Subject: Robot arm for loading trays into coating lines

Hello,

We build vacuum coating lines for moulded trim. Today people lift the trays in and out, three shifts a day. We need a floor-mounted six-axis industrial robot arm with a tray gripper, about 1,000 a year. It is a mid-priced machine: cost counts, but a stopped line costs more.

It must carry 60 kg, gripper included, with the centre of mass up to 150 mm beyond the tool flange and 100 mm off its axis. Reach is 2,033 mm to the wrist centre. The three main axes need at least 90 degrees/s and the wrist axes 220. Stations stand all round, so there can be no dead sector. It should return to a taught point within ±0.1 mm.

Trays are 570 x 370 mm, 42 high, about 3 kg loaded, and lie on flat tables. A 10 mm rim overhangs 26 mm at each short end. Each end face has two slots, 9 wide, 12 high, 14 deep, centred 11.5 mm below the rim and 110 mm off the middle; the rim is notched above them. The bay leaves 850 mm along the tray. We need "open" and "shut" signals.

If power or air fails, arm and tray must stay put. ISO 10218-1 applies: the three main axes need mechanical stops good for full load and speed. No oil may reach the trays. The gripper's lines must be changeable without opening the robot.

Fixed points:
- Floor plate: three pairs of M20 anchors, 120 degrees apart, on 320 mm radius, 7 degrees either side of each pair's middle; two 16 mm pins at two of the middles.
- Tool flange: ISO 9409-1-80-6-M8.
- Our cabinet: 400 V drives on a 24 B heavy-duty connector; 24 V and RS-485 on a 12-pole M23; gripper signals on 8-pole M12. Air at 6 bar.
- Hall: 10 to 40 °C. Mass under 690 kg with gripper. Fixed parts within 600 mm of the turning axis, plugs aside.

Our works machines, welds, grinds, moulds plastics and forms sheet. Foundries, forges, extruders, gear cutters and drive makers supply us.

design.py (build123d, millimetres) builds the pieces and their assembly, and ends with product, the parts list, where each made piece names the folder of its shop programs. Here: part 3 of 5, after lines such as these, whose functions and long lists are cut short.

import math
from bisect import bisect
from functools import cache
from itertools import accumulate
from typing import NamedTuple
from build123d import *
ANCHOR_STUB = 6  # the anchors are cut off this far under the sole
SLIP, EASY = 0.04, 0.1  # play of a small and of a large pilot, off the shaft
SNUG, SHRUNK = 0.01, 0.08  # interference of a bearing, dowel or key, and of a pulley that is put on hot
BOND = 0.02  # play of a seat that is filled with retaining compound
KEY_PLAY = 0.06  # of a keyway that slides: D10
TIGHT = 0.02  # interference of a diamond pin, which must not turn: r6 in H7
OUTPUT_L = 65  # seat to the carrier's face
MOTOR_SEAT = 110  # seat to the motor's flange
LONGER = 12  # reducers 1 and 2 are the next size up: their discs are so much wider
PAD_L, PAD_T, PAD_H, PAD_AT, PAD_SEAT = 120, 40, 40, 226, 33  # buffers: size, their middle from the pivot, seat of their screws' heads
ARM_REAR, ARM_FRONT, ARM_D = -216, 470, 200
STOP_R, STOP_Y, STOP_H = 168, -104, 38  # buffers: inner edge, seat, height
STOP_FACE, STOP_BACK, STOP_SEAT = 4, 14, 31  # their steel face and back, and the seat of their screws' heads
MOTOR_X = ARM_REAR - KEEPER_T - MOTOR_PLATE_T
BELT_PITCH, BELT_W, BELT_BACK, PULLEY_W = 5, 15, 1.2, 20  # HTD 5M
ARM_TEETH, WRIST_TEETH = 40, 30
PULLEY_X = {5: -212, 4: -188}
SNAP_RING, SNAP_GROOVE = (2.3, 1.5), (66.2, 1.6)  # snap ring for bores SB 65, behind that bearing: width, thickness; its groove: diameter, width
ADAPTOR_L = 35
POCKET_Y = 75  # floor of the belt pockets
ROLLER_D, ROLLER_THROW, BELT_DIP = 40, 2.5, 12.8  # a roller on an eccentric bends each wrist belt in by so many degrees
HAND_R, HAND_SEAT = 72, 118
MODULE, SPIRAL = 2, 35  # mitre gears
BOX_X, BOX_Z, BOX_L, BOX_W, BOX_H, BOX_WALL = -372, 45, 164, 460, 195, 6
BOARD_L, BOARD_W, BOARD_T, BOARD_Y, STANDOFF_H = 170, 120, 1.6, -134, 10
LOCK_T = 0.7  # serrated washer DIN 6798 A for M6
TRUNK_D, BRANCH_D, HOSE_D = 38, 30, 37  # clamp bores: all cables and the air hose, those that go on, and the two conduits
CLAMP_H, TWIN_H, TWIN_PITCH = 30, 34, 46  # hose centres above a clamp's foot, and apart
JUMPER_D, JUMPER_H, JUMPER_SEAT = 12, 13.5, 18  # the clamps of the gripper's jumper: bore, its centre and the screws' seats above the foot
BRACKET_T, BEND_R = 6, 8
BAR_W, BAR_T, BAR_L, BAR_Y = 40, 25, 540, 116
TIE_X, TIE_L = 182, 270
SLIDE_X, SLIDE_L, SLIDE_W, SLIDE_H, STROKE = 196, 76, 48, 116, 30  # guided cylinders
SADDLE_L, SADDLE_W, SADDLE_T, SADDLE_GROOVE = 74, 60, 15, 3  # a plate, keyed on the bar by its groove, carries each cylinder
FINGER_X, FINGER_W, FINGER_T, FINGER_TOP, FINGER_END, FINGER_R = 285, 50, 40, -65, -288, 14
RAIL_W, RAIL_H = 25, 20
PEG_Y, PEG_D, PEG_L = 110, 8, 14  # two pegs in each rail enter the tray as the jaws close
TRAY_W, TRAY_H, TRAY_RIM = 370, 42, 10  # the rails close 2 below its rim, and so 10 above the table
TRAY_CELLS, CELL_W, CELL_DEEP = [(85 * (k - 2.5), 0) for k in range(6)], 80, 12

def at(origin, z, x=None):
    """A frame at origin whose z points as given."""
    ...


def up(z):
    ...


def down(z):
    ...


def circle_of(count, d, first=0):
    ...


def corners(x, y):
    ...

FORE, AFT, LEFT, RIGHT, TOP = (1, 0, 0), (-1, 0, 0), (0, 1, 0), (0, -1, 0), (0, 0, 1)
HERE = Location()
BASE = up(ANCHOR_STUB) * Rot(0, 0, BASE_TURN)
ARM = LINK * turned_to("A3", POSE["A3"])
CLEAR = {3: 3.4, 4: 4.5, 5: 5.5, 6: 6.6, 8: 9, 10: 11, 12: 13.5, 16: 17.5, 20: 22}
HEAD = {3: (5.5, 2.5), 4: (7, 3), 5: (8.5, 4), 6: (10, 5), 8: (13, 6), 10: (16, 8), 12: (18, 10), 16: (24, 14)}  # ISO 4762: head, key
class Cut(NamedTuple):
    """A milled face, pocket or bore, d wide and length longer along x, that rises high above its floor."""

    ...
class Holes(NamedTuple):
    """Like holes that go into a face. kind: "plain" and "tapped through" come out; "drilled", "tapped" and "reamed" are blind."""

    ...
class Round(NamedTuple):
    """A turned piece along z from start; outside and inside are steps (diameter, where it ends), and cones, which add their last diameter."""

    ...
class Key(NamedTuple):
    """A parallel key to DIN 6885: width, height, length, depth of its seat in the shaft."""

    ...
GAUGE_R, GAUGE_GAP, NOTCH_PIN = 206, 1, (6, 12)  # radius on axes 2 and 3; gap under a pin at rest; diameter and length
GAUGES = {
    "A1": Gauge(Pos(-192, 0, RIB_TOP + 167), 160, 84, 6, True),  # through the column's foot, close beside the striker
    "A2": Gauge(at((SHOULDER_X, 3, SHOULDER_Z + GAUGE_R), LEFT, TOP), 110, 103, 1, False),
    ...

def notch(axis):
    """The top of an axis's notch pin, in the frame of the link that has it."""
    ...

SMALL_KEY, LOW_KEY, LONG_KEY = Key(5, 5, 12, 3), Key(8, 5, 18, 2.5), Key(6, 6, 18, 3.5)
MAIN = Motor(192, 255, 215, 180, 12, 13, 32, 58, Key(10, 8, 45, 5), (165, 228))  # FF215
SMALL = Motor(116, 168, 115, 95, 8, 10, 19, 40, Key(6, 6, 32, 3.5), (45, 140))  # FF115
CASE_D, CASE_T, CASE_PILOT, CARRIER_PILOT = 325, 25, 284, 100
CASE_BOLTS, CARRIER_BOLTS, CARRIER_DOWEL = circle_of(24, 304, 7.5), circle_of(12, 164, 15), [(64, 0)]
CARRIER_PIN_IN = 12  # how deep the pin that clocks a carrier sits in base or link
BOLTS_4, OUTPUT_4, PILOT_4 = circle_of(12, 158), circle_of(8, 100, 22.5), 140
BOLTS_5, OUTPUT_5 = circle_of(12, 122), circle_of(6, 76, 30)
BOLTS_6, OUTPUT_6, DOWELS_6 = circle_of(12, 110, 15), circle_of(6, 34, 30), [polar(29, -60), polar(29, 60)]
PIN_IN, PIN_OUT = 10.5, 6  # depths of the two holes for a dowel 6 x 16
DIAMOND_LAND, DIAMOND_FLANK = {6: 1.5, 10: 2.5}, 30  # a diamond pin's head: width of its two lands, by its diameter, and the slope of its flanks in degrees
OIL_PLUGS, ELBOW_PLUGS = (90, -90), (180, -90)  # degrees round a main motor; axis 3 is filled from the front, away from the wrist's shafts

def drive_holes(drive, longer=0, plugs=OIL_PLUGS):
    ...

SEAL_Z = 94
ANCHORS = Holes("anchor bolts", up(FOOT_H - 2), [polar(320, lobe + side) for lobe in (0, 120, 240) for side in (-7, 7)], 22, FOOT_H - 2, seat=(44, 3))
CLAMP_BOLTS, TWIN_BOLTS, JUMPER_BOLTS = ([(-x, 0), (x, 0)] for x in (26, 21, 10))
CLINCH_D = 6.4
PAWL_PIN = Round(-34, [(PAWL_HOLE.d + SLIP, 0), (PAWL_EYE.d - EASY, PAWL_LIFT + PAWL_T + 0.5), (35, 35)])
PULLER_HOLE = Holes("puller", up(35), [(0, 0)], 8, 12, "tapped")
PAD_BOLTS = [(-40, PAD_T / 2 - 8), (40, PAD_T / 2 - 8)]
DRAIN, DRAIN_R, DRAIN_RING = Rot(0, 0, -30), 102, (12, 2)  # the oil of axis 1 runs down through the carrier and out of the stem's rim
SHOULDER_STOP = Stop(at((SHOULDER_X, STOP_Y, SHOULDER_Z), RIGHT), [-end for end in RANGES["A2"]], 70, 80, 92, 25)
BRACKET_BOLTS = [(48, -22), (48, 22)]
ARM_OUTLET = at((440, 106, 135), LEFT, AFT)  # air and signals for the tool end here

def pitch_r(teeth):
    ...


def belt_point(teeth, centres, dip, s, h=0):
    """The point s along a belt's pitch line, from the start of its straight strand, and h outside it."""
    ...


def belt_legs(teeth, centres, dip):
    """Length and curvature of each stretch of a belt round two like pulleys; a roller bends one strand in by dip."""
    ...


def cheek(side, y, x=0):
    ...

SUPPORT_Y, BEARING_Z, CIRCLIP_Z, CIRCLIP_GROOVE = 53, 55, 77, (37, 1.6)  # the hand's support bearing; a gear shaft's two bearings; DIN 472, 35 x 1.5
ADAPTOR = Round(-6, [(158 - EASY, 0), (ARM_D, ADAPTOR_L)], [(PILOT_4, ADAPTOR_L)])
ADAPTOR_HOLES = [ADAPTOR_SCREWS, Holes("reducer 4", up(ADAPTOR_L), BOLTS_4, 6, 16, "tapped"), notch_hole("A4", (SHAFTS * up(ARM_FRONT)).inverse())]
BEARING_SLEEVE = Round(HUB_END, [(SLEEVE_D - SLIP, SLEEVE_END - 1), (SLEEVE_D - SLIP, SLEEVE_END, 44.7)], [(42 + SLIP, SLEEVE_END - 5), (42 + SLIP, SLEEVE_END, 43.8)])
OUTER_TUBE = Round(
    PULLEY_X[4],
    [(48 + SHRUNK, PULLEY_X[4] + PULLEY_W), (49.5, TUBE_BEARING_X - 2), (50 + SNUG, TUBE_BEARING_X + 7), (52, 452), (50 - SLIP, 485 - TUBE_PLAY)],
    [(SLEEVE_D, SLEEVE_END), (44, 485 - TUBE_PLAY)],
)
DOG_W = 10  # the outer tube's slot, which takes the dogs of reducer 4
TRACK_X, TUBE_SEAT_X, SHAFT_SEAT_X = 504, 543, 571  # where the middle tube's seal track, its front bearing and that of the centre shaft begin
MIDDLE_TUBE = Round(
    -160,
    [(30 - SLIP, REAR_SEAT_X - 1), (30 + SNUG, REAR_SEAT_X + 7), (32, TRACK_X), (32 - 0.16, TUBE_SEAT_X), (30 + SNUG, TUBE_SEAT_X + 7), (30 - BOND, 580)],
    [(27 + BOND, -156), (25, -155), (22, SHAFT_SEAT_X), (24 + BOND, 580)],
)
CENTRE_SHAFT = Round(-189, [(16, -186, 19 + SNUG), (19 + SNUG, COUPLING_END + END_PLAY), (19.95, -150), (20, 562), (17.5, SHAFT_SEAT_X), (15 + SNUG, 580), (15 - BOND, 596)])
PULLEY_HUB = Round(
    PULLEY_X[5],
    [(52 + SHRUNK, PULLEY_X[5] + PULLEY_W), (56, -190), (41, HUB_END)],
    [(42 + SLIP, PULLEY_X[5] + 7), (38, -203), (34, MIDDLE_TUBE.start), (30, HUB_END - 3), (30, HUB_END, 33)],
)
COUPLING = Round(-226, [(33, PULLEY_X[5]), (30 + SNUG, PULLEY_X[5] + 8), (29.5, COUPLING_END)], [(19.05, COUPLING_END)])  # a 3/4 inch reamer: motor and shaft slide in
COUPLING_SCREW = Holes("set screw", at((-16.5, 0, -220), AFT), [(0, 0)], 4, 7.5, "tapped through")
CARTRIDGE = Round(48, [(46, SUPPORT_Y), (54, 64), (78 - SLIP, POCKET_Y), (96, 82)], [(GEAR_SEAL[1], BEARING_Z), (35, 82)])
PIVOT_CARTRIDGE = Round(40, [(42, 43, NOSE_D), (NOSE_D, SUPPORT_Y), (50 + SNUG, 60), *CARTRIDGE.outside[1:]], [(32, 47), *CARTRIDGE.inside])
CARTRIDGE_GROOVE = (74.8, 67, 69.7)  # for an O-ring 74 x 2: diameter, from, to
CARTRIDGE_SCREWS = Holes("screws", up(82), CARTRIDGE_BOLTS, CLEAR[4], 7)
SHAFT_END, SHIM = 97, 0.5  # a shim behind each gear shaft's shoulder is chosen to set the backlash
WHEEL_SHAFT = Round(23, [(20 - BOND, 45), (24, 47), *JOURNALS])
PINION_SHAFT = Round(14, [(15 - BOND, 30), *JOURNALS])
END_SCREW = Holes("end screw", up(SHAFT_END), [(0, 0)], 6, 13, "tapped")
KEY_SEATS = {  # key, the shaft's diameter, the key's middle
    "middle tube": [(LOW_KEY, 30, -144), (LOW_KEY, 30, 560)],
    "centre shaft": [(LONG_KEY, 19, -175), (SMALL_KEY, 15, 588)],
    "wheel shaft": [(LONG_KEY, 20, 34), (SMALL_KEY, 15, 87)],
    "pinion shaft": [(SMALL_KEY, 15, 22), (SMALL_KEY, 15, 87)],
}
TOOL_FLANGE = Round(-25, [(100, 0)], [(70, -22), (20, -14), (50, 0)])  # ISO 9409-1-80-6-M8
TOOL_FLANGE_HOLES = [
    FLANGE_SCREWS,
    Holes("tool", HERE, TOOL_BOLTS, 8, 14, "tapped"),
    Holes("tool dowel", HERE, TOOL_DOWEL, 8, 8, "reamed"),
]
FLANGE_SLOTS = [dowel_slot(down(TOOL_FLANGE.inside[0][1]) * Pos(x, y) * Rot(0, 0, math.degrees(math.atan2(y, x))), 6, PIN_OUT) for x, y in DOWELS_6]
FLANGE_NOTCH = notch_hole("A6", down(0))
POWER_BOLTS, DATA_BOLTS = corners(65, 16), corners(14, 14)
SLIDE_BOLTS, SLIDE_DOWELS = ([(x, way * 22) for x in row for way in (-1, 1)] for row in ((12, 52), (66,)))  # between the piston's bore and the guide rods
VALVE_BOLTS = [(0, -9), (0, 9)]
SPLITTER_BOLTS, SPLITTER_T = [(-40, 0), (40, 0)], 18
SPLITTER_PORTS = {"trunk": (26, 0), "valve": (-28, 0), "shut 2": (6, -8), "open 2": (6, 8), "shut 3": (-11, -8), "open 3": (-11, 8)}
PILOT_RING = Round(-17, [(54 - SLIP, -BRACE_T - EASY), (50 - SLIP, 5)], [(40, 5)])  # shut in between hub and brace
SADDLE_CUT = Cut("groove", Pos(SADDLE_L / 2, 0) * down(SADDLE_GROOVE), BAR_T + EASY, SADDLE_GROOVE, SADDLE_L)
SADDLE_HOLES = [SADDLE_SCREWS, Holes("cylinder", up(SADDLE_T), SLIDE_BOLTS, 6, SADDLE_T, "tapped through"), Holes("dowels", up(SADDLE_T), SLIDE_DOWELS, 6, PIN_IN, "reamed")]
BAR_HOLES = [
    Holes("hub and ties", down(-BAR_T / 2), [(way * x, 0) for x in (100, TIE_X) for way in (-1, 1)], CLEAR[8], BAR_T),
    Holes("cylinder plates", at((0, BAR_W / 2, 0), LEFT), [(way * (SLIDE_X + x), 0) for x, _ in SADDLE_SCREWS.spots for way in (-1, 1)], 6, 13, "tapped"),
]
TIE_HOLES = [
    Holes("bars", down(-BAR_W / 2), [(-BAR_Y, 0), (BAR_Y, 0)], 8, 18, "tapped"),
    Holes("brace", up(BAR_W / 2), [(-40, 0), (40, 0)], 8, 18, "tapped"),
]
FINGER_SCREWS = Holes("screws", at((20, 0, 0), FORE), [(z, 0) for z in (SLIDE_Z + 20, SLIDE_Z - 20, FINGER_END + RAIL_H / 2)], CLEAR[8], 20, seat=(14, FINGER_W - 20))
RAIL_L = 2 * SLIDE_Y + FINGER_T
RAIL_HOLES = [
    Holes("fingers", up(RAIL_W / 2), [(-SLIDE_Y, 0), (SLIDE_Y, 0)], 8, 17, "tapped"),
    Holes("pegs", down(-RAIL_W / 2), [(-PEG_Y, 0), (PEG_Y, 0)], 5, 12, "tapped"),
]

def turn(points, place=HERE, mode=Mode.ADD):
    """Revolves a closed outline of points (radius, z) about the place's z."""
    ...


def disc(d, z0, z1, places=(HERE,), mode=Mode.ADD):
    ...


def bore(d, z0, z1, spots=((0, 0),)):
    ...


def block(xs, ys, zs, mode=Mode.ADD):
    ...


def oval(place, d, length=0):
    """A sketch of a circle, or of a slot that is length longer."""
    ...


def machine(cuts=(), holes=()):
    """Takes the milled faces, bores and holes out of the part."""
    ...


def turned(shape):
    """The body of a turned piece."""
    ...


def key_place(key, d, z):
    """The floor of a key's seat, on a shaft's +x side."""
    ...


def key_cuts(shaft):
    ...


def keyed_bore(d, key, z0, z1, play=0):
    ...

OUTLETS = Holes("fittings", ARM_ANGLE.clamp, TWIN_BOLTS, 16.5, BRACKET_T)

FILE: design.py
# ================================================================ turned pieces
def make_wrist_adaptor():
    with BuildPart() as adaptor:
        turned(ADAPTOR)
        machine(holes=ADAPTOR_HOLES)
    return adaptor.part


DOG_SLOTS = [Cut("dog slot", at((way * 20, 0, OUTER_TUBE.outside[-1][1]), (way, 0, 0)), DOG_W, 6, 2 * DOG_W) for way in (1, -1)]


def make_outer_tube():
    with BuildPart() as tube:
        turned(OUTER_TUBE)
        machine(DOG_SLOTS)
    return tube.part


def make_bearing_sleeve():
    with BuildPart() as sleeve:
        turned(BEARING_SLEEVE)
    return sleeve.part


def make_middle_tube():
    with BuildPart() as tube:
        turned(MIDDLE_TUBE)
        machine(key_cuts("middle tube"))
    return tube.part


def make_centre_shaft():
    with BuildPart() as shaft:
        turned(CENTRE_SHAFT)
        machine(key_cuts("centre shaft"))
    return shaft.part


def make_pulley_hub():
    with BuildPart() as hub:
        turned(PULLEY_HUB)
        keyed_bore(30, LOW_KEY, PULLEY_HUB.start, PULLEY_HUB.inside[-1][1], KEY_PLAY)
    return hub.part


def make_coupling():
    with BuildPart() as sleeve:
        turned(COUPLING)
        keyed_bore(SMALL.shaft, LONG_KEY, COUPLING.start, COUPLING.inside[-1][1], KEY_PLAY)
        machine(holes=[COUPLING_SCREW])
    return sleeve.part


def bearing_cartridge(shape):
    with BuildPart() as cartridge:
        turned(shape)
        bore(CIRCLIP_GROOVE[0], CIRCLIP_Z, CIRCLIP_Z + CIRCLIP_GROOVE[1])
        machine(holes=[CARTRIDGE_SCREWS])
    return cartridge.part


def make_cartridge():
    with BuildPart() as cartridge:
        add(bearing_cartridge(CARTRIDGE))
        add(ring(80, *CARTRIDGE_GROOVE), mode=Mode.SUBTRACT)
    return cartridge.part


def make_pivot_cartridge():
    return bearing_cartridge(PIVOT_CARTRIDGE)


def make_wheel_shaft():
    with BuildPart() as shaft:
        turned(WHEEL_SHAFT)
        machine(key_cuts("wheel shaft"), [END_SCREW])
    return shaft.part


def make_pinion_shaft():
    with BuildPart() as shaft:
        turned(PINION_SHAFT)
        machine(key_cuts("pinion shaft"), [END_SCREW])
    return shaft.part


def make_tool_flange():
    with BuildPart() as flange:
        turned(TOOL_FLANGE)
        machine(FLANGE_SLOTS, [*TOOL_FLANGE_HOLES, FLANGE_NOTCH])
    return flange.part


def make_pawl_pin():
    with BuildPart() as pin:
        turned(PAWL_PIN)
        machine(holes=[PULLER_HOLE])
    return pin.part


def make_pilot_ring():
    with BuildPart() as ring:
        turned(PILOT_RING)
    return ring.part


# ================================================================ the gripper's bars
def make_gripper_bar():
    with BuildPart() as bar:
        Box(BAR_L, BAR_W, BAR_T)
        machine(holes=BAR_HOLES)
    return bar.part


def make_gripper_tie():
    with BuildPart() as tie:
        Box(TIE_L, BAR_T, BAR_W)
        machine(holes=TIE_HOLES)
    return tie.part


def make_cylinder_plate():
    with BuildPart() as plate:
        block((0, SADDLE_L), (-SADDLE_W / 2, SADDLE_W / 2), (0, SADDLE_T))
        machine([SADDLE_CUT], SADDLE_HOLES)
    return plate.part


def make_finger():
    with BuildPart() as finger:
        block((0, FINGER_W), (-FINGER_T / 2, FINGER_T / 2), (FINGER_END, FINGER_TOP))
        fillet(finger.edges().filter_by(Axis.Y).group_by(Axis.Z)[-1], FINGER_R)
        machine(holes=[FINGER_SCREWS])
    return finger.part


def make_jaw_rail():
    with BuildPart() as rail:
        Box(RAIL_L, RAIL_H, RAIL_W)
        machine(holes=RAIL_HOLES)
    return rail.part


# ================================================================ bought: AC servo motors
# The flange's face lies on z = 0 and the shaft points down
SOCKET_RISE, SOCKET_L = 17, 26
FLANGE_HOLE = {8: 10, 12: 14.5}  # IEC 60072
MOTOR_RING, CASE_RING, SQUEEZE = (182, 2), (270, 3), 0.2  # O-rings of the oil chambers: inside and cord


def o_ring(d, cord):
    """It seals against the face z = 0."""
    with BuildPart() as seal:
        with Locations(up(cord * (1 - SQUEEZE) / 2)):
            Torus((d + cord) / 2, cord / 2)
    return seal.part


def ring_groove(d, cord, face):
    inner, outer, floor = d / 2 - 0.2 * cord, d / 2 + 1.2 * cord, cord * (1 - SQUEEZE)
    turn([(inner, -1), (outer, -1), (outer, floor), (inner, floor)], face, Mode.SUBTRACT)


def motor_stages(m):
    """Where the front bearing, winding, brake, rear bearing and resolver begin and end."""
    shares = {"front": (0.01, 0.08), "winding": (0.12, 0.58), "brake": (0.61, 0.74), "rear": (0.76, 0.83), "resolver": (0.86, 0.95)}
    return {name: (round(a * m.length), round(a * m.length) + round((b - a) * m.length)) for name, (a, b) in shares.items()}


def socket_mouths(m, way):
    """The power and the resolver socket: angled toward +x or -x (way), or straight (0)."""
    if way:
        return [at((way * SOCKET_L, -m.size / 2 - SOCKET_RISE, z), (way, 0, 0)) for z in m.sockets]
    return [at((0, -m.size / 2 - SOCKET_RISE, z), RIGHT) for z in m.sockets]


def motor_case(m, way):
    stage, head = motor_stages(m), HEAD[m.screw][0]
    cap = stage["rear"][1]
    with BuildPart() as case:
        with BuildSketch():
            Rectangle(m.size, m.size)
            Circle(m.circle / 2 + 11, mode=Mode.INTERSECT)
        extrude(amount=m.flange)
        disc(m.pilot - EASY, -4, 0)
        with BuildSketch(Plane.XY.offset(m.flange)):
            Rectangle(m.size, m.size)
            Rectangle(1.12 * m.size, 1.12 * m.size, rotation=45, mode=Mode.INTERSECT)
            with PolarLocations(m.circle / 2 + 10, 4, 45):
                SlotCenterToCenter(20, head + 5, mode=Mode.SUBTRACT)
        extrude(amount=cap - m.flange)
        with BuildSketch(Plane.XY.offset(cap)):
            RegularPolygon(m.size / 2 - 2, 8, major_radius=False, rotation=22.5)
        extrude(amount=m.length - cap)
        chamfer(case.edges().group_by(Axis.Z)[-1], m.size / 16)
        for mouth, z, d in zip(socket_mouths(m, way), m.sockets, (28, 22)):
            block((-13, 13), (8 - m.size / 2, -m.size / 2 - (SOCKET_RISE - 2 if way else 4)), (z - 12, z + 12))
            disc(d, 0, -SOCKET_L - 14 if way else -SOCKET_RISE, [mouth])
            disc(d - 4, 0, -12, [mouth], Mode.SUBTRACT)
            disc(d - 10, 0, -13, [mouth])
        disc(12, -2, 1.5, [at((0, m.size / 2, stage["brake"][0]), LEFT)])  # screw plug
        bore(FLANGE_HOLE[m.screw], -1, m.flange, circle_of(4, m.circle, 45))
        bore(head + 6, cap, m.length, circle_of(4, m.circle, 45))
        bore(m.shaft + 7, -4, m.length - 4)
        bore(m.shaft + 13, stage["front"][1], stage["winding"][0])
        bore(m.size - 26, stage["winding"][0], stage["brake"][1])
        for name in ("front", "rear"):
            bore(2 * m.shaft + 14, *stage[name])
        bore(62, *stage["resolver"])
        if m is MAIN:
            ring_groove(*MOTOR_RING, HERE)
    return case.part


def motor_stator(m):
    (z0, z1), r, heads = motor_stages(m)["winding"], m.size / 2 - 13, m.size // 10
    gap = m.size / 4 + 0.6
    with BuildPart() as stator:
        outer = [(r - 4, z0), (r - 4, z0 + heads), (r, z0 + heads), (r, z1 - heads), (r - 4, z1 - heads), (r - 4, z1)]
        turn(outer + [(gap + r - x, z) for x, z in outer[::-1]])
    return stator.part


def motor_rotor(m):
    stage, heads = motor_stages(m), m.size // 10
    with BuildPart() as rotor:
        turned(Round(-m.shaft_l, [(m.shaft + SNUG, 0), (m.shaft + 6, stage["resolver"][1])]))
        disc(m.size / 2, stage["winding"][0] + heads, stage["winding"][1] - heads)  # magnets
        disc(m.shaft + 12, stage["front"][1] + 0.1, stage["brake"][1] - 0.1)
        disc(45, stage["resolver"][0] + 1, stage["resolver"][1] - 1)
        extrude(oval(key_place(m.key, m.shaft, -m.shaft_l / 2), m.key.w, m.key.length - m.key.w), m.key.h)
        if m is MAIN:
            bore(10, -m.shaft_l, 24 - m.shaft_l)
    return rotor.part


def ring(outer, inner, z0, z1):
    with BuildPart() as part:
        disc(outer, z0, z1)
        bore(inner, z0, z1)
    return part.part


def motor_brake(m):
    (z0, z1), r = motor_stages(m)["brake"], m.size / 2 - 18
    with BuildPart() as brake:  # counter plate, friction disc, armature and coil
        turn([(m.shaft / 2 + 6.2, z0), (r, z0), (r, z0 + 4), (r - 10, z0 + 4), (r - 10, z0 + 8), (r, z0 + 8), (r, z1), (m.shaft / 2 + 6.2, z1)])
    return brake.part


def motor_bearing(m):
    z0, z1 = motor_stages(m)["front"]
    return ring(2 * m.shaft + 14, m.shaft + 6.06, 0, z1 - z0)


def motor_resolver(m):
    return ring(62, 46, *motor_stages(m)["resolver"])


# ================================================================ bought: reducers
# At full speed motors 1 to 3 make 3950 rpm, and motor 4 3470, of the 4000 that its reducer allows in grease. Motor 5 makes 3310, which is 12.5 m/s
# at its mitre wheels, in oil. Motor 6 makes 2740, which is 5.7 m/s at its pinions and 0.64 of the centre shaft's whirling speed.
MAIN_RATIO, RATIO_2, RATIO_4, RATIO_5, RATIO_6 = 185, 231, 80, 81, 51
MAIN_BEARINGS = (-50, 7)  # where the two angular-contact bearings begin
PINION_END, SEAL_RING = 10, (16, 12.6, 1.5)  # a bonded seal under the screw's head shuts the pinion's bore: its steel ring
CARRIER_HOLES = [Holes("bolts", down(-OUTPUT_L), CARRIER_BOLTS, 16, 26, "tapped"), Holes("dowel", down(-OUTPUT_L), CARRIER_DOWEL, 10, 12, "reamed")]


def cycloid_case(longer):
    with BuildPart() as case:
        turned(Round(-56, [(280, -CASE_T), (CASE_D, 0), (CASE_PILOT - EASY, 25 + longer)], [(246, -50), (262, -32), (244, 7 + longer), (262, 25 + longer)]))
        bore(CLEAR[12], -CASE_T, 0, CASE_BOLTS)
        ring_groove(*CASE_RING, down(26 + longer))
    return case.part


def cycloid_carrier(longer, drained=False):
    with BuildPart() as carrier:  # output plate, the two cycloidal discs, back plate, and the spur gears of the three cranks
        discs = [(242, longer / 2 - 14), (224, longer / 2 - 11), (242, 5 + longer)]
        turned(Round(-OUTPUT_L - 6, [(CARRIER_PILOT - SLIP, -OUTPUT_L), (245, -50.05), (218, -30), *discs, (218, 25 + longer), (200, 32 + longer)]))
        with PolarLocations(58, 3):
            with Locations((0, 0, 38 + longer)):
                Cylinder(42, 12)
        bore(31, -6, 50 + longer)
        machine(holes=CARRIER_HOLES)
        if drained:
            disc(8, 0, OUTPUT_L + 50 + longer, [DRAIN * Pos(DRAIN_R, 0, -OUTPUT_L)], Mode.SUBTRACT)
            ring_groove(*DRAIN_RING, DRAIN * Pos(DRAIN_R, 0, -OUTPUT_L))
    return carrier.part


def cycloid_pinion():
    seat = MOTOR_SEAT - MAIN.shaft_l
    with BuildPart() as pinion:
        turned(Round(PINION_END, [(30, 46), (50, MOTOR_SEAT - 5)]))
        keyed_bore(MAIN.shaft, MAIN.key, seat, MOTOR_SEAT)
        bore(10.5, PINION_END, seat)
    return pinion.part


OUTPUT_4_HOLES = Holes("wrist body", up(30), OUTPUT_4, 8, 16, "tapped")
WRIST_RING = (116, 2)
PILOT_GROOVE = (56.8, 40.3, 43)  # in the pilot of reducer 5, for an O-ring 56 x 2: diameter, from, to
TUBE_SEAT_Z = TUBE_SEAT_X - ARM_FRONT - ADAPTOR_L
OUTPUT_6_HOLES = Holes("tool flange", up(30), OUTPUT_6, 8, 14, "tapped")
INPUT_5_SCREW = Holes("end screw", down(POCKET_Y - SHAFT_END), [(0, 0)], 6, 13, "tapped")


def make_case_4():
    with BuildPart() as case:
        turned(Round(-35, [(PILOT_4 - EASY, 0), (175, 14), (PILOT_4, 27)], [(64.1, -22), (110, 6), (130.1, 27)]))
        bore(CLEAR[6], 0, 14, BOLTS_4)
    return case.part


def make_output_4():
    with BuildPart() as output:  # flexspline, inner ring of the crossed roller bearing, and the spigot with the seats of the middle tube's seal and bearing
        turned(Round(-20, [(108, 6.05), (130, 30), (78 - SLIP, TUBE_SEAT_Z + 7)], [(102, 4), (42, 8.5), (38, TUBE_SEAT_Z), (42 + BOND, TUBE_SEAT_Z + 7)]))
        ring_groove(*WRIST_RING, down(30))
        machine(holes=[OUTPUT_4_HOLES])
    return output.part


def make_input_4():
    with BuildPart() as generator:
        turned(Round(-50, [(64, -21.95), (70, -18), (101, 2)], [(50, -20), (44, 2)]))
        for way in (-1, 1):
            block((way * 22.5, way * 27), (SLIP - DOG_W / 2, DOG_W / 2 - SLIP), (-29, -19))
    return generator.part


def make_case_5():
    with BuildPart() as case:
        turned(Round(-9, [(133, 0), (110 - SLIP, 33)], [(96.1, 8), (102, 20), (96.1, 33)]))
        bore(CLEAR[5], -9, 0, BOLTS_5)
    return case.part


def make_output_5():
    with BuildPart() as carrier:
        turned(Round(-8, [(96, 8.05), (101, 19.95), (96, 37), (60 - SLIP, 45)]))
        bore(28.1, -8, 32)
        bore(40, 8, 20)
        add(ring(62, *PILOT_GROOVE), mode=Mode.SUBTRACT)
        bore(CLEAR[8], -8, 37, OUTPUT_5)
        bore(14, -8, 0, OUTPUT_5)
    return carrier.part


def make_input_5():
    with BuildPart() as shaft:
        turned(Round(POCKET_Y - SHAFT_END, [(15 - SLIP, POCKET_Y - CIRCLIP_Z), (28, 8.05), (39, 19.95), (28, 31)]))
        extrude(oval(key_place(SMALL_KEY, 15, -12), SMALL_KEY.w, SMALL_KEY.length - SMALL_KEY.w), SMALL_KEY.h)
        machine(holes=[INPUT_5_SCREW])
    return shaft.part


def make_case_6():
    with BuildPart() as case:
        turned(Round(-32, [(98 - SLIP, 0), (124, 15), (98, 26)], [(76.1, -14), (88, 2), (76.1, 26)]))
        bore(CLEAR[5], 0, 15, BOLTS_6)
        bore(9.5, 10, 15, BOLTS_6)
    return case.part


def make_output_6():
    with BuildPart() as carrier:
        turned(Round(-30, [(76, -13.95), (87, 1.95), (76, 25), (70 - SLIP, 30)]))
        bore(26.1, -30, 8)
        bore(36, -14, 2)
        machine(holes=[OUTPUT_6_HOLES, Holes("dowels", OUTPUT_6_HOLES.face, DOWELS_6, 6, PIN_IN, "reamed")])
    return carrier.part


def make_input_6():
    with BuildPart() as shaft:
        turned(Round(-40, [(26, -13.95), (35, 1.95), (26, 7)]))
        keyed_bore(15, SMALL_KEY, -40, SHAFT_END - HAND_SEAT + 1, KEY_PLAY)
    return shaft.part


# ================================================================ bought: gears, pulleys and belts
class Mitre(NamedTuple):
    """A spiral mitre gear, its apex at the origin."""

    teeth: int
    face: float
    front: float
    back: float
    hub: float
    bore: float
    key: Key
    hand: int = 1  # right; each meshes with a left-handed one

    @property
    def lead(self):
        """It screws into mesh along its teeth."""
        return self.hand * round(2 * math.pi * (MODULE * self.teeth / math.sqrt(2) - self.face / 2) / math.tan(math.radians(SPIRAL)))


WHEEL, PINION = Mitre(36, 10, 30, 60, 46, 30, LOW_KEY), Mitre(20, 7, 14, 30, 26, 15, SMALL_KEY)
LEFT_WHEEL, LEFT_PINION = WHEEL._replace(front=24, back=45, hub=40, bore=20, key=LONG_KEY, hand=-1), PINION._replace(hand=-1)
BACKLASH = 0.16


def mitre_gear(g):
    cone, lean = MODULE * g.teeth / math.sqrt(2), math.radians(20)

    def point(far, rise):
        """Radius and z of what lies far along the pitch cone and, at the heel, rise above it."""
        return (far + rise * far / cone) / math.sqrt(2), (far - rise * far / cone) / math.sqrt(2)

    def flank(rise):
        r = cone + rise
        roll = math.acos(min(cone * math.cos(lean) / r, 1))
        half = (math.pi * MODULE - BACKLASH) / (4 * cone) + math.tan(lean) - lean - math.tan(roll) + roll
        return r * math.cos(half) - cone, r * math.sin(half)

    def twist(far):
        return Rot(0, 0, g.hand * math.degrees(math.sqrt(2) * math.tan(math.radians(SPIRAL)) * math.log(far / cone)))

    side = [flank(MODULE * k) for k in (-1.5, -0.6, 0, 0.5, 1)]
    outline = side + [(u, -w) for u, w in side[::-1]]
    sections = [twist(far) * Wire.make_polygon([(point(far, u)[0], w * far / cone, point(far, u)[1]) for u, w in outline]) for far in (cone - g.face, cone - g.face / 2, cone)]
    toe, heel = (point(far, -1.25 * MODULE) for far in (cone - g.face - 0.3, cone + 0.3))
    with BuildPart() as gear:
        web = heel[1] + 2.5
        back = [(g.hub / 2, web), (g.hub / 2, g.back - 1), (g.bore / 2 + 1.4, g.back - 1), (g.bore / 2 + 1.4, g.back), (0, g.back)]
        turn([(0, g.front), (toe[0] - 1 + g.front - toe[1], g.front), toe, heel, (heel[0] - 2.5, web), *back])
        with PolarLocations(0, g.teeth, 90 / g.teeth):
            add(Solid.make_loft(sections))
        keyed_bore(g.bore, g.key, 0, g.back)
    return gear.part


SET_SCREW = Holes("set screw", at((0, 19, -7), LEFT), [(0, 0)], 5, 10, "tapped through")


def pulley(teeth, d, key=None, hub=(0, 0), recess=0, holes=(), flanged=True):
    """An HTD 5M pulley from z = 0 to its width, bored to d, with a hub (diameter, length) below."""
    r = pitch_r(teeth) - 0.57
    with BuildPart() as wheel:
        with BuildSketch():
            Circle(r)
            with PolarLocations(r, teeth):
                SlotOverall(4.4, 3.1, mode=Mode.SUBTRACT)
        extrude(amount=PULLEY_W)
        if flanged:
            disc(round(2 * r + 5), 0, 1.5, [HERE, up(PULLEY_W - 1.5)])
        if hub[1]:
            disc(hub[0], -hub[1], 0)
        if key:
            keyed_bore(d, key, -hub[1], PULLEY_W)
        else:
            bore(d, 0, PULLEY_W)
        if recess:
            bore(26, PULLEY_W - recess, PULLEY_W)
        machine(holes=holes)
    return wheel.part


def motor_pulley(axis):
    """It has no flanges, so that it slides into its belt."""
    return pulley(ARM_TEETH, SMALL.shaft + SNUG + BOND, SMALL.key, (38, PULLEY_X[axis] - MOTOR_X - 5), holes=[SET_SCREW], flanged=False)


def belt(*way):
    """An HTD 5M belt round pulleys at the origin and on the x axis; way: their teeth, their centres, and the dip."""
    marks = [0, *accumulate(length for length, _ in belt_legs(*way))]
    tooth = [(-1.5, -0.55), (-0.7, -2.5), (0.7, -2.5), (1.5, -0.55)]
    inside = [belt_point(*way, ((k + way[0] / 4) * BELT_PITCH + u) % marks[-1], h) for k in range(round(marks[-1] / BELT_PITCH)) for u, h in tooth]
    with BuildPart() as loop:
        with BuildSketch():
            with BuildLine():
                for start, (length, curve) in zip(marks, belt_legs(*way)):
                    a, b, c = (belt_point(*way, start + length * share, BELT_BACK) for share in (0, 0.5, 1))
                    ThreePointArc(a, b, c) if curve else Line(a, c)
            make_face()
            Polygon(*inside, align=None, mode=Mode.SUBTRACT)
        extrude(amount=BELT_W / 2, both=True)
    return loop.part


ROLLER_SEAT = 20  # of its screw's head


def make_roller_eccentric():
    with BuildPart() as hub:
        turned(Round(0, [(24, 10), (28, 16), (31, 24), (28, 30)]))
        bore(CLEAR[8], 0, 30, [(ROLLER_THROW, 0)])
        bore(14, ROLLER_SEAT, 30, [(ROLLER_THROW, 0)])
        with BuildSketch(Plane.XY.offset(30)):  # a key turns it about the screw
            with Locations((-9, 0)):
                RegularPolygon(2.5, 6, major_radius=False, rotation=30)
        extrude(amount=-5, mode=Mode.SUBTRACT)
    return hub.part


def make_roller():
    with BuildPart() as roller:
        turned(Round(11, [(ROLLER_D, 29)], [(28.1, 15.95), (31.1, 24.05), (28.1, 29)]))
    return roller.part


# ================================================================ bought: standard parts
BEARINGS = {6202: (15, 21.4, 35, 11), 6704: (20, 22.4, 27, 4), 6802: (15, 18, 24, 5), 6806: (30, 34, 42, 7), 6810: (50, 55, 65, 7), 7202: (15, 21.4, 35, 11)}  # bore, inner ring, outside, width
ANGULAR = {7202: 0.7}  # an angular-contact bearing's inner ring stands so much higher on its thrust face, at z = 0, and lower on the other


def raceway(d, width, step, play=0):
    return [(d / 2 + play + rise, width * along) for rise, along in ((step, 0), (step, 0.3), (0.15 * width, 0.42), (0.15 * width, 0.58), (-step, 0.7), (-step, 1))]


def inner_ring(number):
    d, parting, _, width = BEARINGS[number]
    with BuildPart() as race:
        turn([(d / 2, width), (d / 2, 0), *raceway(parting, width, ANGULAR.get(number, 0))])
    return race.part


def outer_ring(number):
    _, parting, d, width = BEARINGS[number]
    with BuildPart() as race:
        turn([(d / 2, width), (d / 2, 0), *raceway(parting, width, ANGULAR.get(number, 0), 0.04)])
    return race.part


def cap_screw(d, length):
    head, key = HEAD[d]
    with BuildPart() as screw:
        turn([(0, -length), (d / 2 - 0.5, -length), (d / 2, 0.5 - length), (d / 2, 0), (head / 2, 0), (head / 2, 0.9 * d), (head / 2 - 0.1 * d, d), (0, d)])
        with BuildSketch(Plane.XY.offset(d)):
            RegularPolygon(key / 2, 6, major_radius=False)
        extrude(amount=-0.55 * d, mode=Mode.SUBTRACT)
    return screw.part


def button_screw(d, length):
    with BuildPart() as screw:
        turn([(0, -length), (d / 2 - 0.5, -length), (d / 2, 0.5 - length), (d / 2, 0), (d / 2 + 2.25, 0), (d / 2 + 2.25, 0.08 * d), (0.66 * d, 0.36 * d), (0.37 * d, 0.55 * d), (0, 0.55 * d)])
        hexagon(d - 2, 0.2 * d, d, Mode.SUBTRACT)
    return screw.part


def hexagon(flats, z0, z1, mode=Mode.ADD):
    with BuildSketch(Plane.XY.offset(z0)) as outline:
        RegularPolygon(flats / 2, 6, major_radius=False)
    extrude(outline.sketch, z1 - z0, mode=mode)


def set_screw(d, length):
    with BuildPart() as screw:
        turned(Round(-length, [(d, 0)]))
        hexagon(d / 2, -d / 2, 0, Mode.SUBTRACT)
    return screw.part


def make_nut():
    with BuildPart() as nut:
        hexagon(13, 0, 6.8)
        bore(8, 0, 6.8)
    return nut.part


def make_clinch_nut():
    with BuildPart() as nut:
        turn([(2.5, -0.9), (CLINCH_D / 2, -0.9), (CLINCH_D / 2, 0), (4.35, 0), (4.35, 2), (2.5, 2)])
    return nut.part


def make_peg():
    with BuildPart() as peg:
        turn([(0, -10), (2.5, -10), (2.5, 0), (PEG_D / 2, 0), (PEG_D / 2, PEG_L - 5), (2.5, PEG_L), (0, PEG_L)])
        hexagon(3, PEG_L - 3, PEG_L, Mode.SUBTRACT)
    return peg.part


def make_anchor_bolt():
    with BuildPart() as bolt:
        disc(20, -ANCHORS.depth - 3 - ANCHOR_STUB, 0)
        hexagon(30, 0, 12.5)
    return bolt.part


def make_standoff():
    with BuildPart() as standoff:
        disc(3, -6, 0)
        hexagon(5.5, 0, STANDOFF_H)
        bore(3, 3, STANDOFF_H)
    return standoff.part


def make_oil_plug():
    with BuildPart() as plug:
        disc(10, -8, 0)
        disc(14, 0, 3)
        hexagon(5, -2, 3, Mode.SUBTRACT)
    return plug.part


def gauge_cartridge(reach):
    with BuildPart() as cartridge:  # the sprung pin, the stem that guides it, thread, hexagon and cap
        turn([(0, -reach), (1.5, 1.5 - reach), (1.5, 4 - reach), (5.1, 4 - reach), (5.1, -10), (6, -10), (6, 0), (0, 0)])
        hexagon(17, 0, 6)
        turned(Round(6, [(16, 15)]))
    return cartridge.part


def make_notch_pin():
    d, length = NOTCH_PIN
    with BuildPart() as pin:
        turned(Round(-length, [(d - BOND, 0)]))
        Box(2 * d, 2, 2, rotation=(45, 0, 0), mode=Mode.SUBTRACT)
    return pin.part


def dowel(d, length):
    with BuildPart() as pin:
        turned(Round(0, [(d + SNUG, length)]))
    return pin.part


def diamond_pin(d, length, shank):
    """A locating pin whose head bears only on two lands, toward +x and -x."""
    head, land, slope = d - SLIP, DIAMOND_LAND[d], math.tan(math.radians(DIAMOND_FLANK))
    waist = (land + slope * math.sqrt(head**2 - land**2)) / 2
    with BuildPart() as pin:
        turned(Round(0, [(d + TIGHT, shank), (head, length)]))
        with BuildSketch(Plane.XY.offset(shank)):
            Circle(d)
            Polygon((waist / slope, 0), (0, waist), (-waist / slope, 0), (0, -waist), mode=Mode.SUBTRACT)
        extrude(amount=length, mode=Mode.SUBTRACT)
    return pin.part


def parallel_key(key):
    with BuildPart() as part:
        extrude(oval(HERE, key.w + SNUG, key.length - key.w), key.h)
    return part.part


def make_circlip():
    with BuildPart() as clip:
        with BuildSketch():
            Circle(CIRCLIP_GROOVE[0] / 2)
            Circle(15, mode=Mode.SUBTRACT)
            with Locations((17, 0)):
                Rectangle(8, 7, mode=Mode.SUBTRACT)
        extrude(amount=1.5)
    return clip.part


def make_snap_ring():
    r, (width, thick) = SNAP_GROOVE[0] / 2, SNAP_RING
    with BuildPart() as ring:
        with BuildSketch():
            Circle(r)
            Circle(r - width, mode=Mode.SUBTRACT)
            with Locations((r, 0)):
                Rectangle(8, 7, mode=Mode.SUBTRACT)
        extrude(amount=thick)
    return ring.part


def make_shaft_seal():
    with BuildPart() as seal:
        turn([(36.15, 0), (36.15, 8), (25.5, 8), (24.6, 3), (24.6, 2), (27.5, 1), (28.5, 6), (33.5, 6), (33.5, 0)])
    return seal.part


def lip_seal(d, outside, width):
    """A slim rotary shaft seal with its back on z = 0."""
    lip, case = d / 2 - 0.3, outside / 2 + 0.1
    wall = (case - lip) / 4
    with BuildPart() as seal:
        turn([(case, 0), (case, width), (case - wall, width), (case - wall, wall), (lip + 2 * wall, wall), (lip + wall, width - 0.3), (lip, width - 1), (lip + 0.7, 0)])
    return seal.part


def make_bonded_lip():
    _, d, t = SEAL_RING
    with BuildPart() as lip:
        turn([(5.35, 0.45), (5.7, -0.2), (d / 2, 0), (d / 2, t), (5.7, t + 0.2), (5.35, t - 0.45)])
    return lip.part


def make_sealing_cap():
    with BuildPart() as cap:
        turn([(0, 0), (56.5, 0), (57.7, -1), (57.7, -12), (54.5, -12), (54.5, -3), (0, -3)])
    return cap.part


def blanking_plug(d, head):
    r, rim = d / 2, head / 2
    with BuildPart() as plug:
        turn([(0, 1), (r - 9, 1), (r - 7, 4), (rim - 2, 4), (rim, 2), (rim, 0), (r + 0.5, 0), (r + 0.5, -8), (r - 0.5, -10), (r - 3, -10), (r - 3, -2), (0, -2)])
    return plug.part

def block_buffer(stop, face=0):
    with BuildPart() as buffer:
        block((0, STOP_BACK + stop.length + face), (-stop.width / 2, stop.width / 2), (0, STOP_H))
        fillet(buffer.edges().filter_by(Axis.X), 3)
        bore(CLEAR[6], 0, STOP_H, stop.bolts)
        bore(11, STOP_SEAT, STOP_H, stop.bolts)
    return buffer.part


def make_buffer_face():
    with BuildPart() as face:
        with BuildSketch(Plane.YZ.offset(STOP_BACK + SHOULDER_STOP.length)):
            RectangleRounded(SHOULDER_STOP.width, STOP_H, 10, align=(Align.CENTER, Align.MIN))
        extrude(amount=STOP_FACE)
    return face.part


def make_base_buffer():
    with BuildPart() as buffer:
        block((-PAD_L / 2, PAD_L / 2), (-PAD_T / 2, PAD_T / 2), (0, PAD_H))
        fillet(buffer.edges().group_by(Axis.Z)[-1], 2)
        bore(CLEAR[6], 0, PAD_H, PAD_BOLTS)
        bore(11, PAD_SEAT, PAD_H, PAD_BOLTS)
    return buffer.part


def hose_clamp(d):
    with BuildPart() as clamp:  # DIN 3015-1, group 5
        with BuildSketch():
            RectangleRounded(70, 26, 6)
        extrude(amount=2 * CLAMP_H - 4)
        disc(d, -14, 14, [at((0, 0, CLAMP_H), LEFT)], Mode.SUBTRACT)
        bore(CLEAR[6], 0, 2 * CLAMP_H, CLAMP_BOLTS)
    return clamp.part


def make_jumper_clamp():
    with BuildPart() as clamp:  # DIN 3015-1, group 1
        with BuildSketch():
            RectangleRounded(37, 30, 6)
        extrude(amount=2 * JUMPER_H)
        disc(JUMPER_D, -16, 16, [at((0, 0, JUMPER_H), LEFT)], Mode.SUBTRACT)
        fillet([e for e in clamp.edges().filter_by(GeomType.CIRCLE) if e.is_closed], 3)
        bore(CLEAR[6], 0, JUMPER_SEAT, JUMPER_BOLTS)
        bore(11, JUMPER_SEAT, 2 * JUMPER_H, JUMPER_BOLTS)
    return clamp.part


TWIN_TOP, TWIN_FOOT = 56, 12
TWIN_HOLES = [Holes("foot", down(0), TWIN_BOLTS, 6, TWIN_FOOT, "tapped"), Holes("closing screw", up(TWIN_FOOT), [(0, 0)], 6, TWIN_FOOT, "tapped through")]


def twin_clamp(foot=0):
    """One screw between the hoses draws its halves together: into its tapped foot plate or, without one, into the boss under it."""
    with BuildPart() as clamp:  # DIN 3015-3
        with BuildSketch():
            RectangleRounded(90, 24, 6)
        extrude(amount=TWIN_TOP)
        disc(HOSE_D, -14, 14, [at((way * TWIN_PITCH / 2, 0, TWIN_H), LEFT) for way in (-1, 1)], Mode.SUBTRACT)
        bore(CLEAR[6], foot, TWIN_TOP)
        machine(holes=TWIN_HOLES if foot else [])
    return clamp.part


def make_hose_gland():
    with BuildPart() as gland:
        turned(Round(-13, [(50, 0), (60, 13)], [(TRUNK_D, 13)]))
    return gland.part


def make_gland_nut():
    with BuildPart() as nut:
        hexagon(60, -6, 0)
        bore(50, -6, 0)
    return nut.part


def make_motor_socket():
    with BuildPart() as socket:  # heavy-duty bulkhead housing, size 24 B
        with BuildSketch():
            RectangleRounded(142, 45, 4)
        extrude(amount=5)
        with BuildSketch():
            RectangleRounded(118, 43, 5)
        extrude(amount=28)
        extrude(oval(HERE, 34, 74), -10)
        block((-54, 54), (-17, 17), (16, 28), Mode.SUBTRACT)
        bore(CLEAR[4], 0, 5, POWER_BOLTS)
    return socket.part


def make_data_socket():
    with BuildPart() as socket:
        with BuildSketch():
            RectangleRounded(37, 37, 4)
        extrude(amount=5)
        disc(23, -10, 22)
        bore(19, 10, 22)
        bore(CLEAR[4], 0, 5, DATA_BOLTS)
    return socket.part


def panel_socket(mouth):
    """A bulkhead fitting M16 x 1.5."""
    with BuildPart() as socket:
        disc(16, -9, 0)
        hexagon(19, 0, 4)
        disc(14, 4, 15)
        bore(mouth, 4, 15)
    return socket.part


def make_air_union():
    with BuildPart() as union:
        add(panel_socket(6))
        bore(4, -9, 4)
    return union.part


def make_bulkhead_nut():
    with BuildPart() as nut:
        hexagon(19, -3, 0)
        bore(16, -3, 0)
    return nut.part


# ================================================================ bought: the gripper's air parts, and the tray
SLIDE_RODS = ((-39, 16), (0, 14), (39, 16))  # two guide rods and the piston rod: height, diameter
SLIDE_FACE, SLIDE_SEAT = FINGER_X - SLIDE_X, 8  # the yoke's face; depth of the screws' heads
PISTON_D, PISTON_X, PISTON_L = 32, 7, 20  # with the jaw shut
SLIDE_PORTS = {"Opening": 0, "Closing": 19.5}  # across the rear face
YOKE_HOLES = Holes("finger", at((SLIDE_FACE, 0, 0), FORE), [(-20, 0), (20, 0)], 8, 13, "tapped through")
SWITCH_L, SWITCH_W, SWITCH_H = 24, 6, 5
SWITCH_SCREW = Holes("grub screw", Pos(SWITCH_L - 4, 0), [(0, 0)], 3, SWITCH_H, "tapped through")
SWITCH_X = PISTON_X + (PISTON_L - SWITCH_L) / 2
SWITCHES = {"shut": (SWITCH_X, -8), "open": (SWITCH_X + STROKE, 8)}  # each lies in a slot in a cylinder's back, over the piston's magnet


def make_cylinder_body():
    along, end = at((0, 0, 0), FORE, LEFT), PISTON_X + PISTON_L + STROKE + 2
    with BuildPart() as barrel:
        block((0, SLIDE_L), (-SLIDE_W / 2, SLIDE_W / 2), (-SLIDE_H / 2, SLIDE_H / 2))
        fillet(barrel.edges().filter_by(Axis.X), 8)
        disc(PISTON_D, PISTON_X - 1, end, [along], Mode.SUBTRACT)
        for z, d in SLIDE_RODS:
            disc(d + EASY, 0 if z else end, SLIDE_L, [at((0, 0, z), FORE)], Mode.SUBTRACT)
        disc(2.5, 0, end, [along * Pos(y, 0) for y in SLIDE_PORTS.values()], Mode.SUBTRACT)
        disc(2, 0, SLIDE_PORTS["Closing"], [cheek(1, 0, end - 1.5)], Mode.SUBTRACT)
        for side in (cheek(way, SLIDE_W / 2) for way in (-1, 1)):
            seats = Holes("screws", side * up(-SLIDE_SEAT), SLIDE_BOLTS, CLEAR[6], SLIDE_W / 2, seat=(11, SLIDE_SEAT))
            machine(holes=[seats, Holes("dowels", side, SLIDE_DOWELS, 6, PIN_OUT, "reamed")])
        machine([Cut("recess", cheek(-1, SLIDE_W / 2 - 4, 32) * Rot(0, 0, 90), 16, 4, 22)])
        for _, z in SWITCHES.values():
            block((0, SLIDE_L), (SLIDE_W / 2 - SWITCH_H, SLIDE_W / 2 - 1), (z - SWITCH_W / 2, z + SWITCH_W / 2), Mode.SUBTRACT)
            block((0, SLIDE_L), (SLIDE_W / 2 - 1, SLIDE_W / 2), (z - 2.25, z + 2.25), Mode.SUBTRACT)
    return barrel.part


def make_cylinder_yoke():
    with BuildPart() as yoke:
        block((SLIDE_L, SLIDE_FACE), (-22, 22), (-55, 55))
        for z, d in SLIDE_RODS:
            disc(d, 2 if z else PISTON_X, SLIDE_L, [at((0, 0, z), FORE)])
        disc(PISTON_D - EASY, 0, PISTON_L, [at((PISTON_X, 0, 0), FORE)])
        machine(holes=[YOKE_HOLES])
    return yoke.part


def make_cylinder_switch():
    with BuildPart() as switch:
        block((0, SWITCH_L), (-SWITCH_W / 2, SWITCH_W / 2), (-SWITCH_H, -1))
        block((0, SWITCH_L), (-2, 2), (-1, 0))
        machine(holes=[SWITCH_SCREW])
    return switch.part


def make_distributor():
    with BuildPart() as box:
        with BuildSketch():
            RectangleRounded(90, 34, 4)
        extrude(amount=SPLITTER_T)
        bore(CLEAR[4], 0, SPLITTER_T, SPLITTER_BOLTS)
        bore(8, 9, SPLITTER_T, SPLITTER_BOLTS)
        for name, port in SPLITTER_PORTS.items():
            disc(12 if name == "trunk" else 8, SPLITTER_T, SPLITTER_T + 4, [Pos(*port)])
    return box.part


VALVE_W, VALVE_T = 36, 23


def make_valve():
    with BuildPart() as valve:
        block((-VALVE_W / 2, VALVE_W / 2), (-20, 36), (0, VALVE_T))
        block((-15, 15), (36, 66), (1, VALVE_T - 1))  # solenoid
        bore(CLEAR[4], 0, VALVE_T, VALVE_BOLTS)
    return valve.part


def make_tray():
    with BuildPart() as tray:
        block((-FINGER_X, FINGER_X), (-TRAY_W / 2, TRAY_W / 2), (0, TRAY_RIM))
        block((RAIL_W + 1 - FINGER_X, FINGER_X - RAIL_W - 1), (-TRAY_W / 2, TRAY_W / 2), (TRAY_RIM - TRAY_H, 0))
        with BuildSketch(Plane.XY.offset(TRAY_RIM)):
            with Locations(*TRAY_CELLS):
                RectangleRounded(CELL_W, TRAY_W - 24, 6)
        extrude(amount=-CELL_DEEP, mode=Mode.SUBTRACT)
        for x, y in corners(FINGER_X - RAIL_W - 1, PEG_Y):
            extrude(oval(at((x, y, -RAIL_H / 2 - 1.5), (x, 0, 0)), PEG_D + 1, 3), -PEG_L, mode=Mode.SUBTRACT)
        bore(2 * PEG_L, 0, TRAY_H, corners(FINGER_X + 2, PEG_Y))  # the open jaws' pegs pass these notches
    return tray.part


def make_workpiece():
    width, length = CELL_W - 2, TRAY_W - 26
    with BuildPart() as trim:  # a raised edge runs round it, and its far end is notched
        with BuildSketch():
            RectangleRounded(width, length, 6)
        extrude(amount=CELL_DEEP + 2)
        fillet(trim.edges().group_by(Axis.Z)[-1], 2)
        with BuildSketch(Plane.XY.offset(CELL_DEEP + 2)):
            RectangleRounded(width - 10, length - 10, 3)
        extrude(amount=-5, mode=Mode.SUBTRACT)
        extrude(oval(Pos(0, length / 2) * Rot(0, 0, 90), 36, 130), TRAY_H, mode=Mode.SUBTRACT)
    return trim.part


# ================================================================ where each copy stands, in the order of assembly
PLACES, BODIES, JOINS = {}, {"base": []}, []


def spot(place, x=0, y=0, z=0):
    return [round(v, 4) for v in (place * Pos(x, y, z)).position]


def heading(place, x=0, y=0, z=1):
    return [round(v, 7) for v in ((place * Pos(x, y, z)).position - place.position).normalized()]


def new(piece, body, *places):
    """Names copies of a piece, and notes where they stand and with what they move."""
    known = PLACES.setdefault(piece, [])
    names = [f"{piece}-{len(known) + k + 1}" for k in range(len(places))]
    known += places
    BODIES.setdefault(body, []).extend(names)
    return names


def pressed(names, into):
    JOINS.extend([name, into, "press"] for name in names)
    return names


def bonded(names, onto):
    """Set against a shoulder with anaerobic retaining compound."""
    JOINS.extend([name, onto, "glue"] for name in names)
    return names


def put(names, way, travel):
    return {"put": names, "from": heading(way), "travel": travel}


def put_sideways(names, frame, *moves):
    """They come in by several moves, which are given in the frame and from their place outward."""
    return {"put": names, "path": [list((frame * Pos(*move)).position - frame.position) for move in moves]}


def group(name, steps, way, travel):
    return [{"group": name, "steps": steps}, put([f"@{name}"], way, travel)]


def screws(size, body, face, spots=((0, 0),), travel=0):
    """Screws whose heads bear on a face. All are grade 12.9 or 10.9, and all but the earth screws get medium thread locker."""
    return put(new(f"Screw {size}", body, *[face * Pos(*s) for s in spots]), face, travel or int(size.split("x")[1]) + 2)


def bolted(size, body, frame, holes):
    return screws(size, body, frame * holes.face, holes.spots)


def bearing(number, place, fixed, turning, seat, shaft):
    """The inner ring is pressed on its shaft, and the outer bonded in its seat. A ring for which none is named has a circlip, or floats."""
    outer, inner = new(f"Bearing {number} outer", fixed, place), new(f"Bearing {number} inner", turning, place)
    return (bonded(outer, seat) if seat else outer) + (pressed(inner, shaft) if shaft else inner)


def fit_earth_screw(body, place):
    """It clamps a ring terminal, 0.8 thick, on a serrated washer that bites into bare metal."""
    return [put(new("Lock washer", body, place), place, 200), screws("M6x12", body, place * up(LOCK_T + 0.8), travel=200)]


def fit_key(kind, k, body, frame, shaft):
    key, d, z = KEY_SEATS[kind][k]
    place = frame * key_place(key, d, z)
    return put(pressed(new(f"Key {key.w}x{key.h}", body, place), shaft), place, key.h)


def fit_gauge(axis, body, frame):
    gauge = GAUGES[axis]
    return put(new(f"Gauge cartridge {gauge.reach}", body, frame * gauge.seat), frame * gauge.seat, gauge.reach + 2)


def fit_notch(axis, body, frame, into):
    return put(bonded(new("Notch pin", body, frame * notch(axis)), into), frame * notch(axis), 14)


def fit_plug(body, face):
    return put(new("Taper plug", body, face * up(-0.5)), face, 10)


def motor(axis, kind, case, body, turning, place, shaft):
    stage = motor_stages(MAIN if axis < 4 else SMALL)
    names = new(case, body, place)
    for part in ("stator", "brake", "resolver"):
        names += new(f"{kind} motor {part}", body, place)
    names += new(f"{kind} motor bearing", body, place * up(stage["front"][0]), place * up(stage["rear"][0]))
    return names + new("Long motor rotor" if axis == 4 else f"{kind} motor rotor", turning, shaft)


def reducer_size(axis):
    return {1: ("Base reducer", LONGER), 2: ("Shoulder reducer", LONGER), 3: ("Main reducer", 0)}[axis]


def fit_main_reducer(axis, drive, output, housing, body, other):
    """Seal, reducer and its bolts on column or forearm; the carrier belongs to the other body."""
    name, longer = reducer_size(axis)
    back, flange = drive * up(longer), drive * Rot(0, 0, -90) * down(-CASE_T)
    unit = new(f"{name} case", body, drive) + new(f"{name} bearing", body, drive * up(MAIN_BEARINGS[0]), back * up(MAIN_BEARINGS[1]))
    return [
        put(pressed(new("Shaft seal", body, back * up(SEAL_Z)), housing), drive, 500),
        put(new("Oil plug", body, *drive_holes(drive, longer, ELBOW_PLUGS if axis == 3 else OIL_PLUGS)[2].places), drive, 12),
        put(new("Reducer O-ring", body, back * down(26)), flange, 150),
        put(unit + new(f"{name} carrier", other, output), flange, 160),
        screws("M12x45", body, flange, CASE_BOLTS),
    ]


def fit_main_motor(axis, drive, body):
    name, longer = reducer_size(axis)
    drive, rotor = drive * up(longer), f"rotor {axis}"
    place, tip = drive * up(MOTOR_SEAT), drive * down(PINION_END)
    steps = [
        {"put": motor(axis, "Main", "Main motor case", body, rotor, place, place)},
        put(new(f"{name} pinion", rotor, drive), tip, 60),
        put(new("Bonded seal ring", rotor, tip) + new("Bonded seal lip", rotor, tip), tip, 10),
        screws("M10x60", rotor, tip * up(SEAL_RING[2])),
    ]
    if axis == 1:  # it stands in a well, over its oil; the two that lie level have a weep groove
        steps.append(put(new("Motor O-ring", body, place), tip, 120))
    return [*group(f"motor {axis}", steps, drive, 540), screws("M12x30", body, place * up(MAIN.flange), circle_of(4, MAIN.circle, 45))]


def fit_dowel(body, face, into):
    """The pilot centres a carrier, and a diamond pin, with its lands across the radius, only clocks it."""
    return put(pressed(new("Diamond pin 10x20", body, face * Pos(*CARRIER_DOWEL[0], -CARRIER_PIN_IN) * Rot(0, 0, 90)), into), face, 15)


def fit_hose_clamp(body, place, piece="Hose clamp"):
    return [put(new(piece, body, place), place, 30), screws("M6x65", body, place * up(2 * CLAMP_H - 4), CLAMP_BOLTS)]


def fit_stops(parts, body, frame, stop):
    steps = []
    for place in (frame * p for p in stop.places):
        buffer = [new(part, body, place)[0] for part in parts]
        JOINS.extend([face, buffer[0], "glue"] for face in buffer[1:])  # the buffer's maker bonds its face on
        steps += [put(buffer, place, STOP_H + 5), screws("M6x50", body, place * up(STOP_SEAT), stop.bolts)]
    return steps


def close_twin_clamp(body, place):
    return screws("M6x50", body, place * up(TWIN_TOP))


def fit_bracket(piece, size, body, place):
    clamp = place * size.clamp
    steps = [{"put": new(piece, body, place)}, put(new("Twin clamp", body, clamp), clamp, 70), screws("M6x16", body, clamp * down(-BRACKET_T), TWIN_BOLTS)]
    steps.append(close_twin_clamp(body, clamp))
    return [*group(piece.lower(), steps, place, 30), screws("M6x16", body, place * up(BRACKET_T), BRACKET_BOLTS)]


def fit_outlets():
    place = ARM * ARM_OUTLET
    steps = [{"put": new("Outlet bracket", "forearm", place)}]
    for piece, seat in zip(("Air union", "Tool socket"), [place * p for p in OUTLETS.places]):
        steps += [put(new(piece, "forearm", seat), seat, 15), put(new("Bulkhead nut", "forearm", seat * up(-BRACKET_T)), seat * down(0), 70)]
    return [*group("outlets", steps, place, 30), screws("M6x16", "forearm", place * up(BRACKET_T), BRACKET_BOLTS)]


BOX = BASE * Pos(BOX_X, 0, BOX_Z)
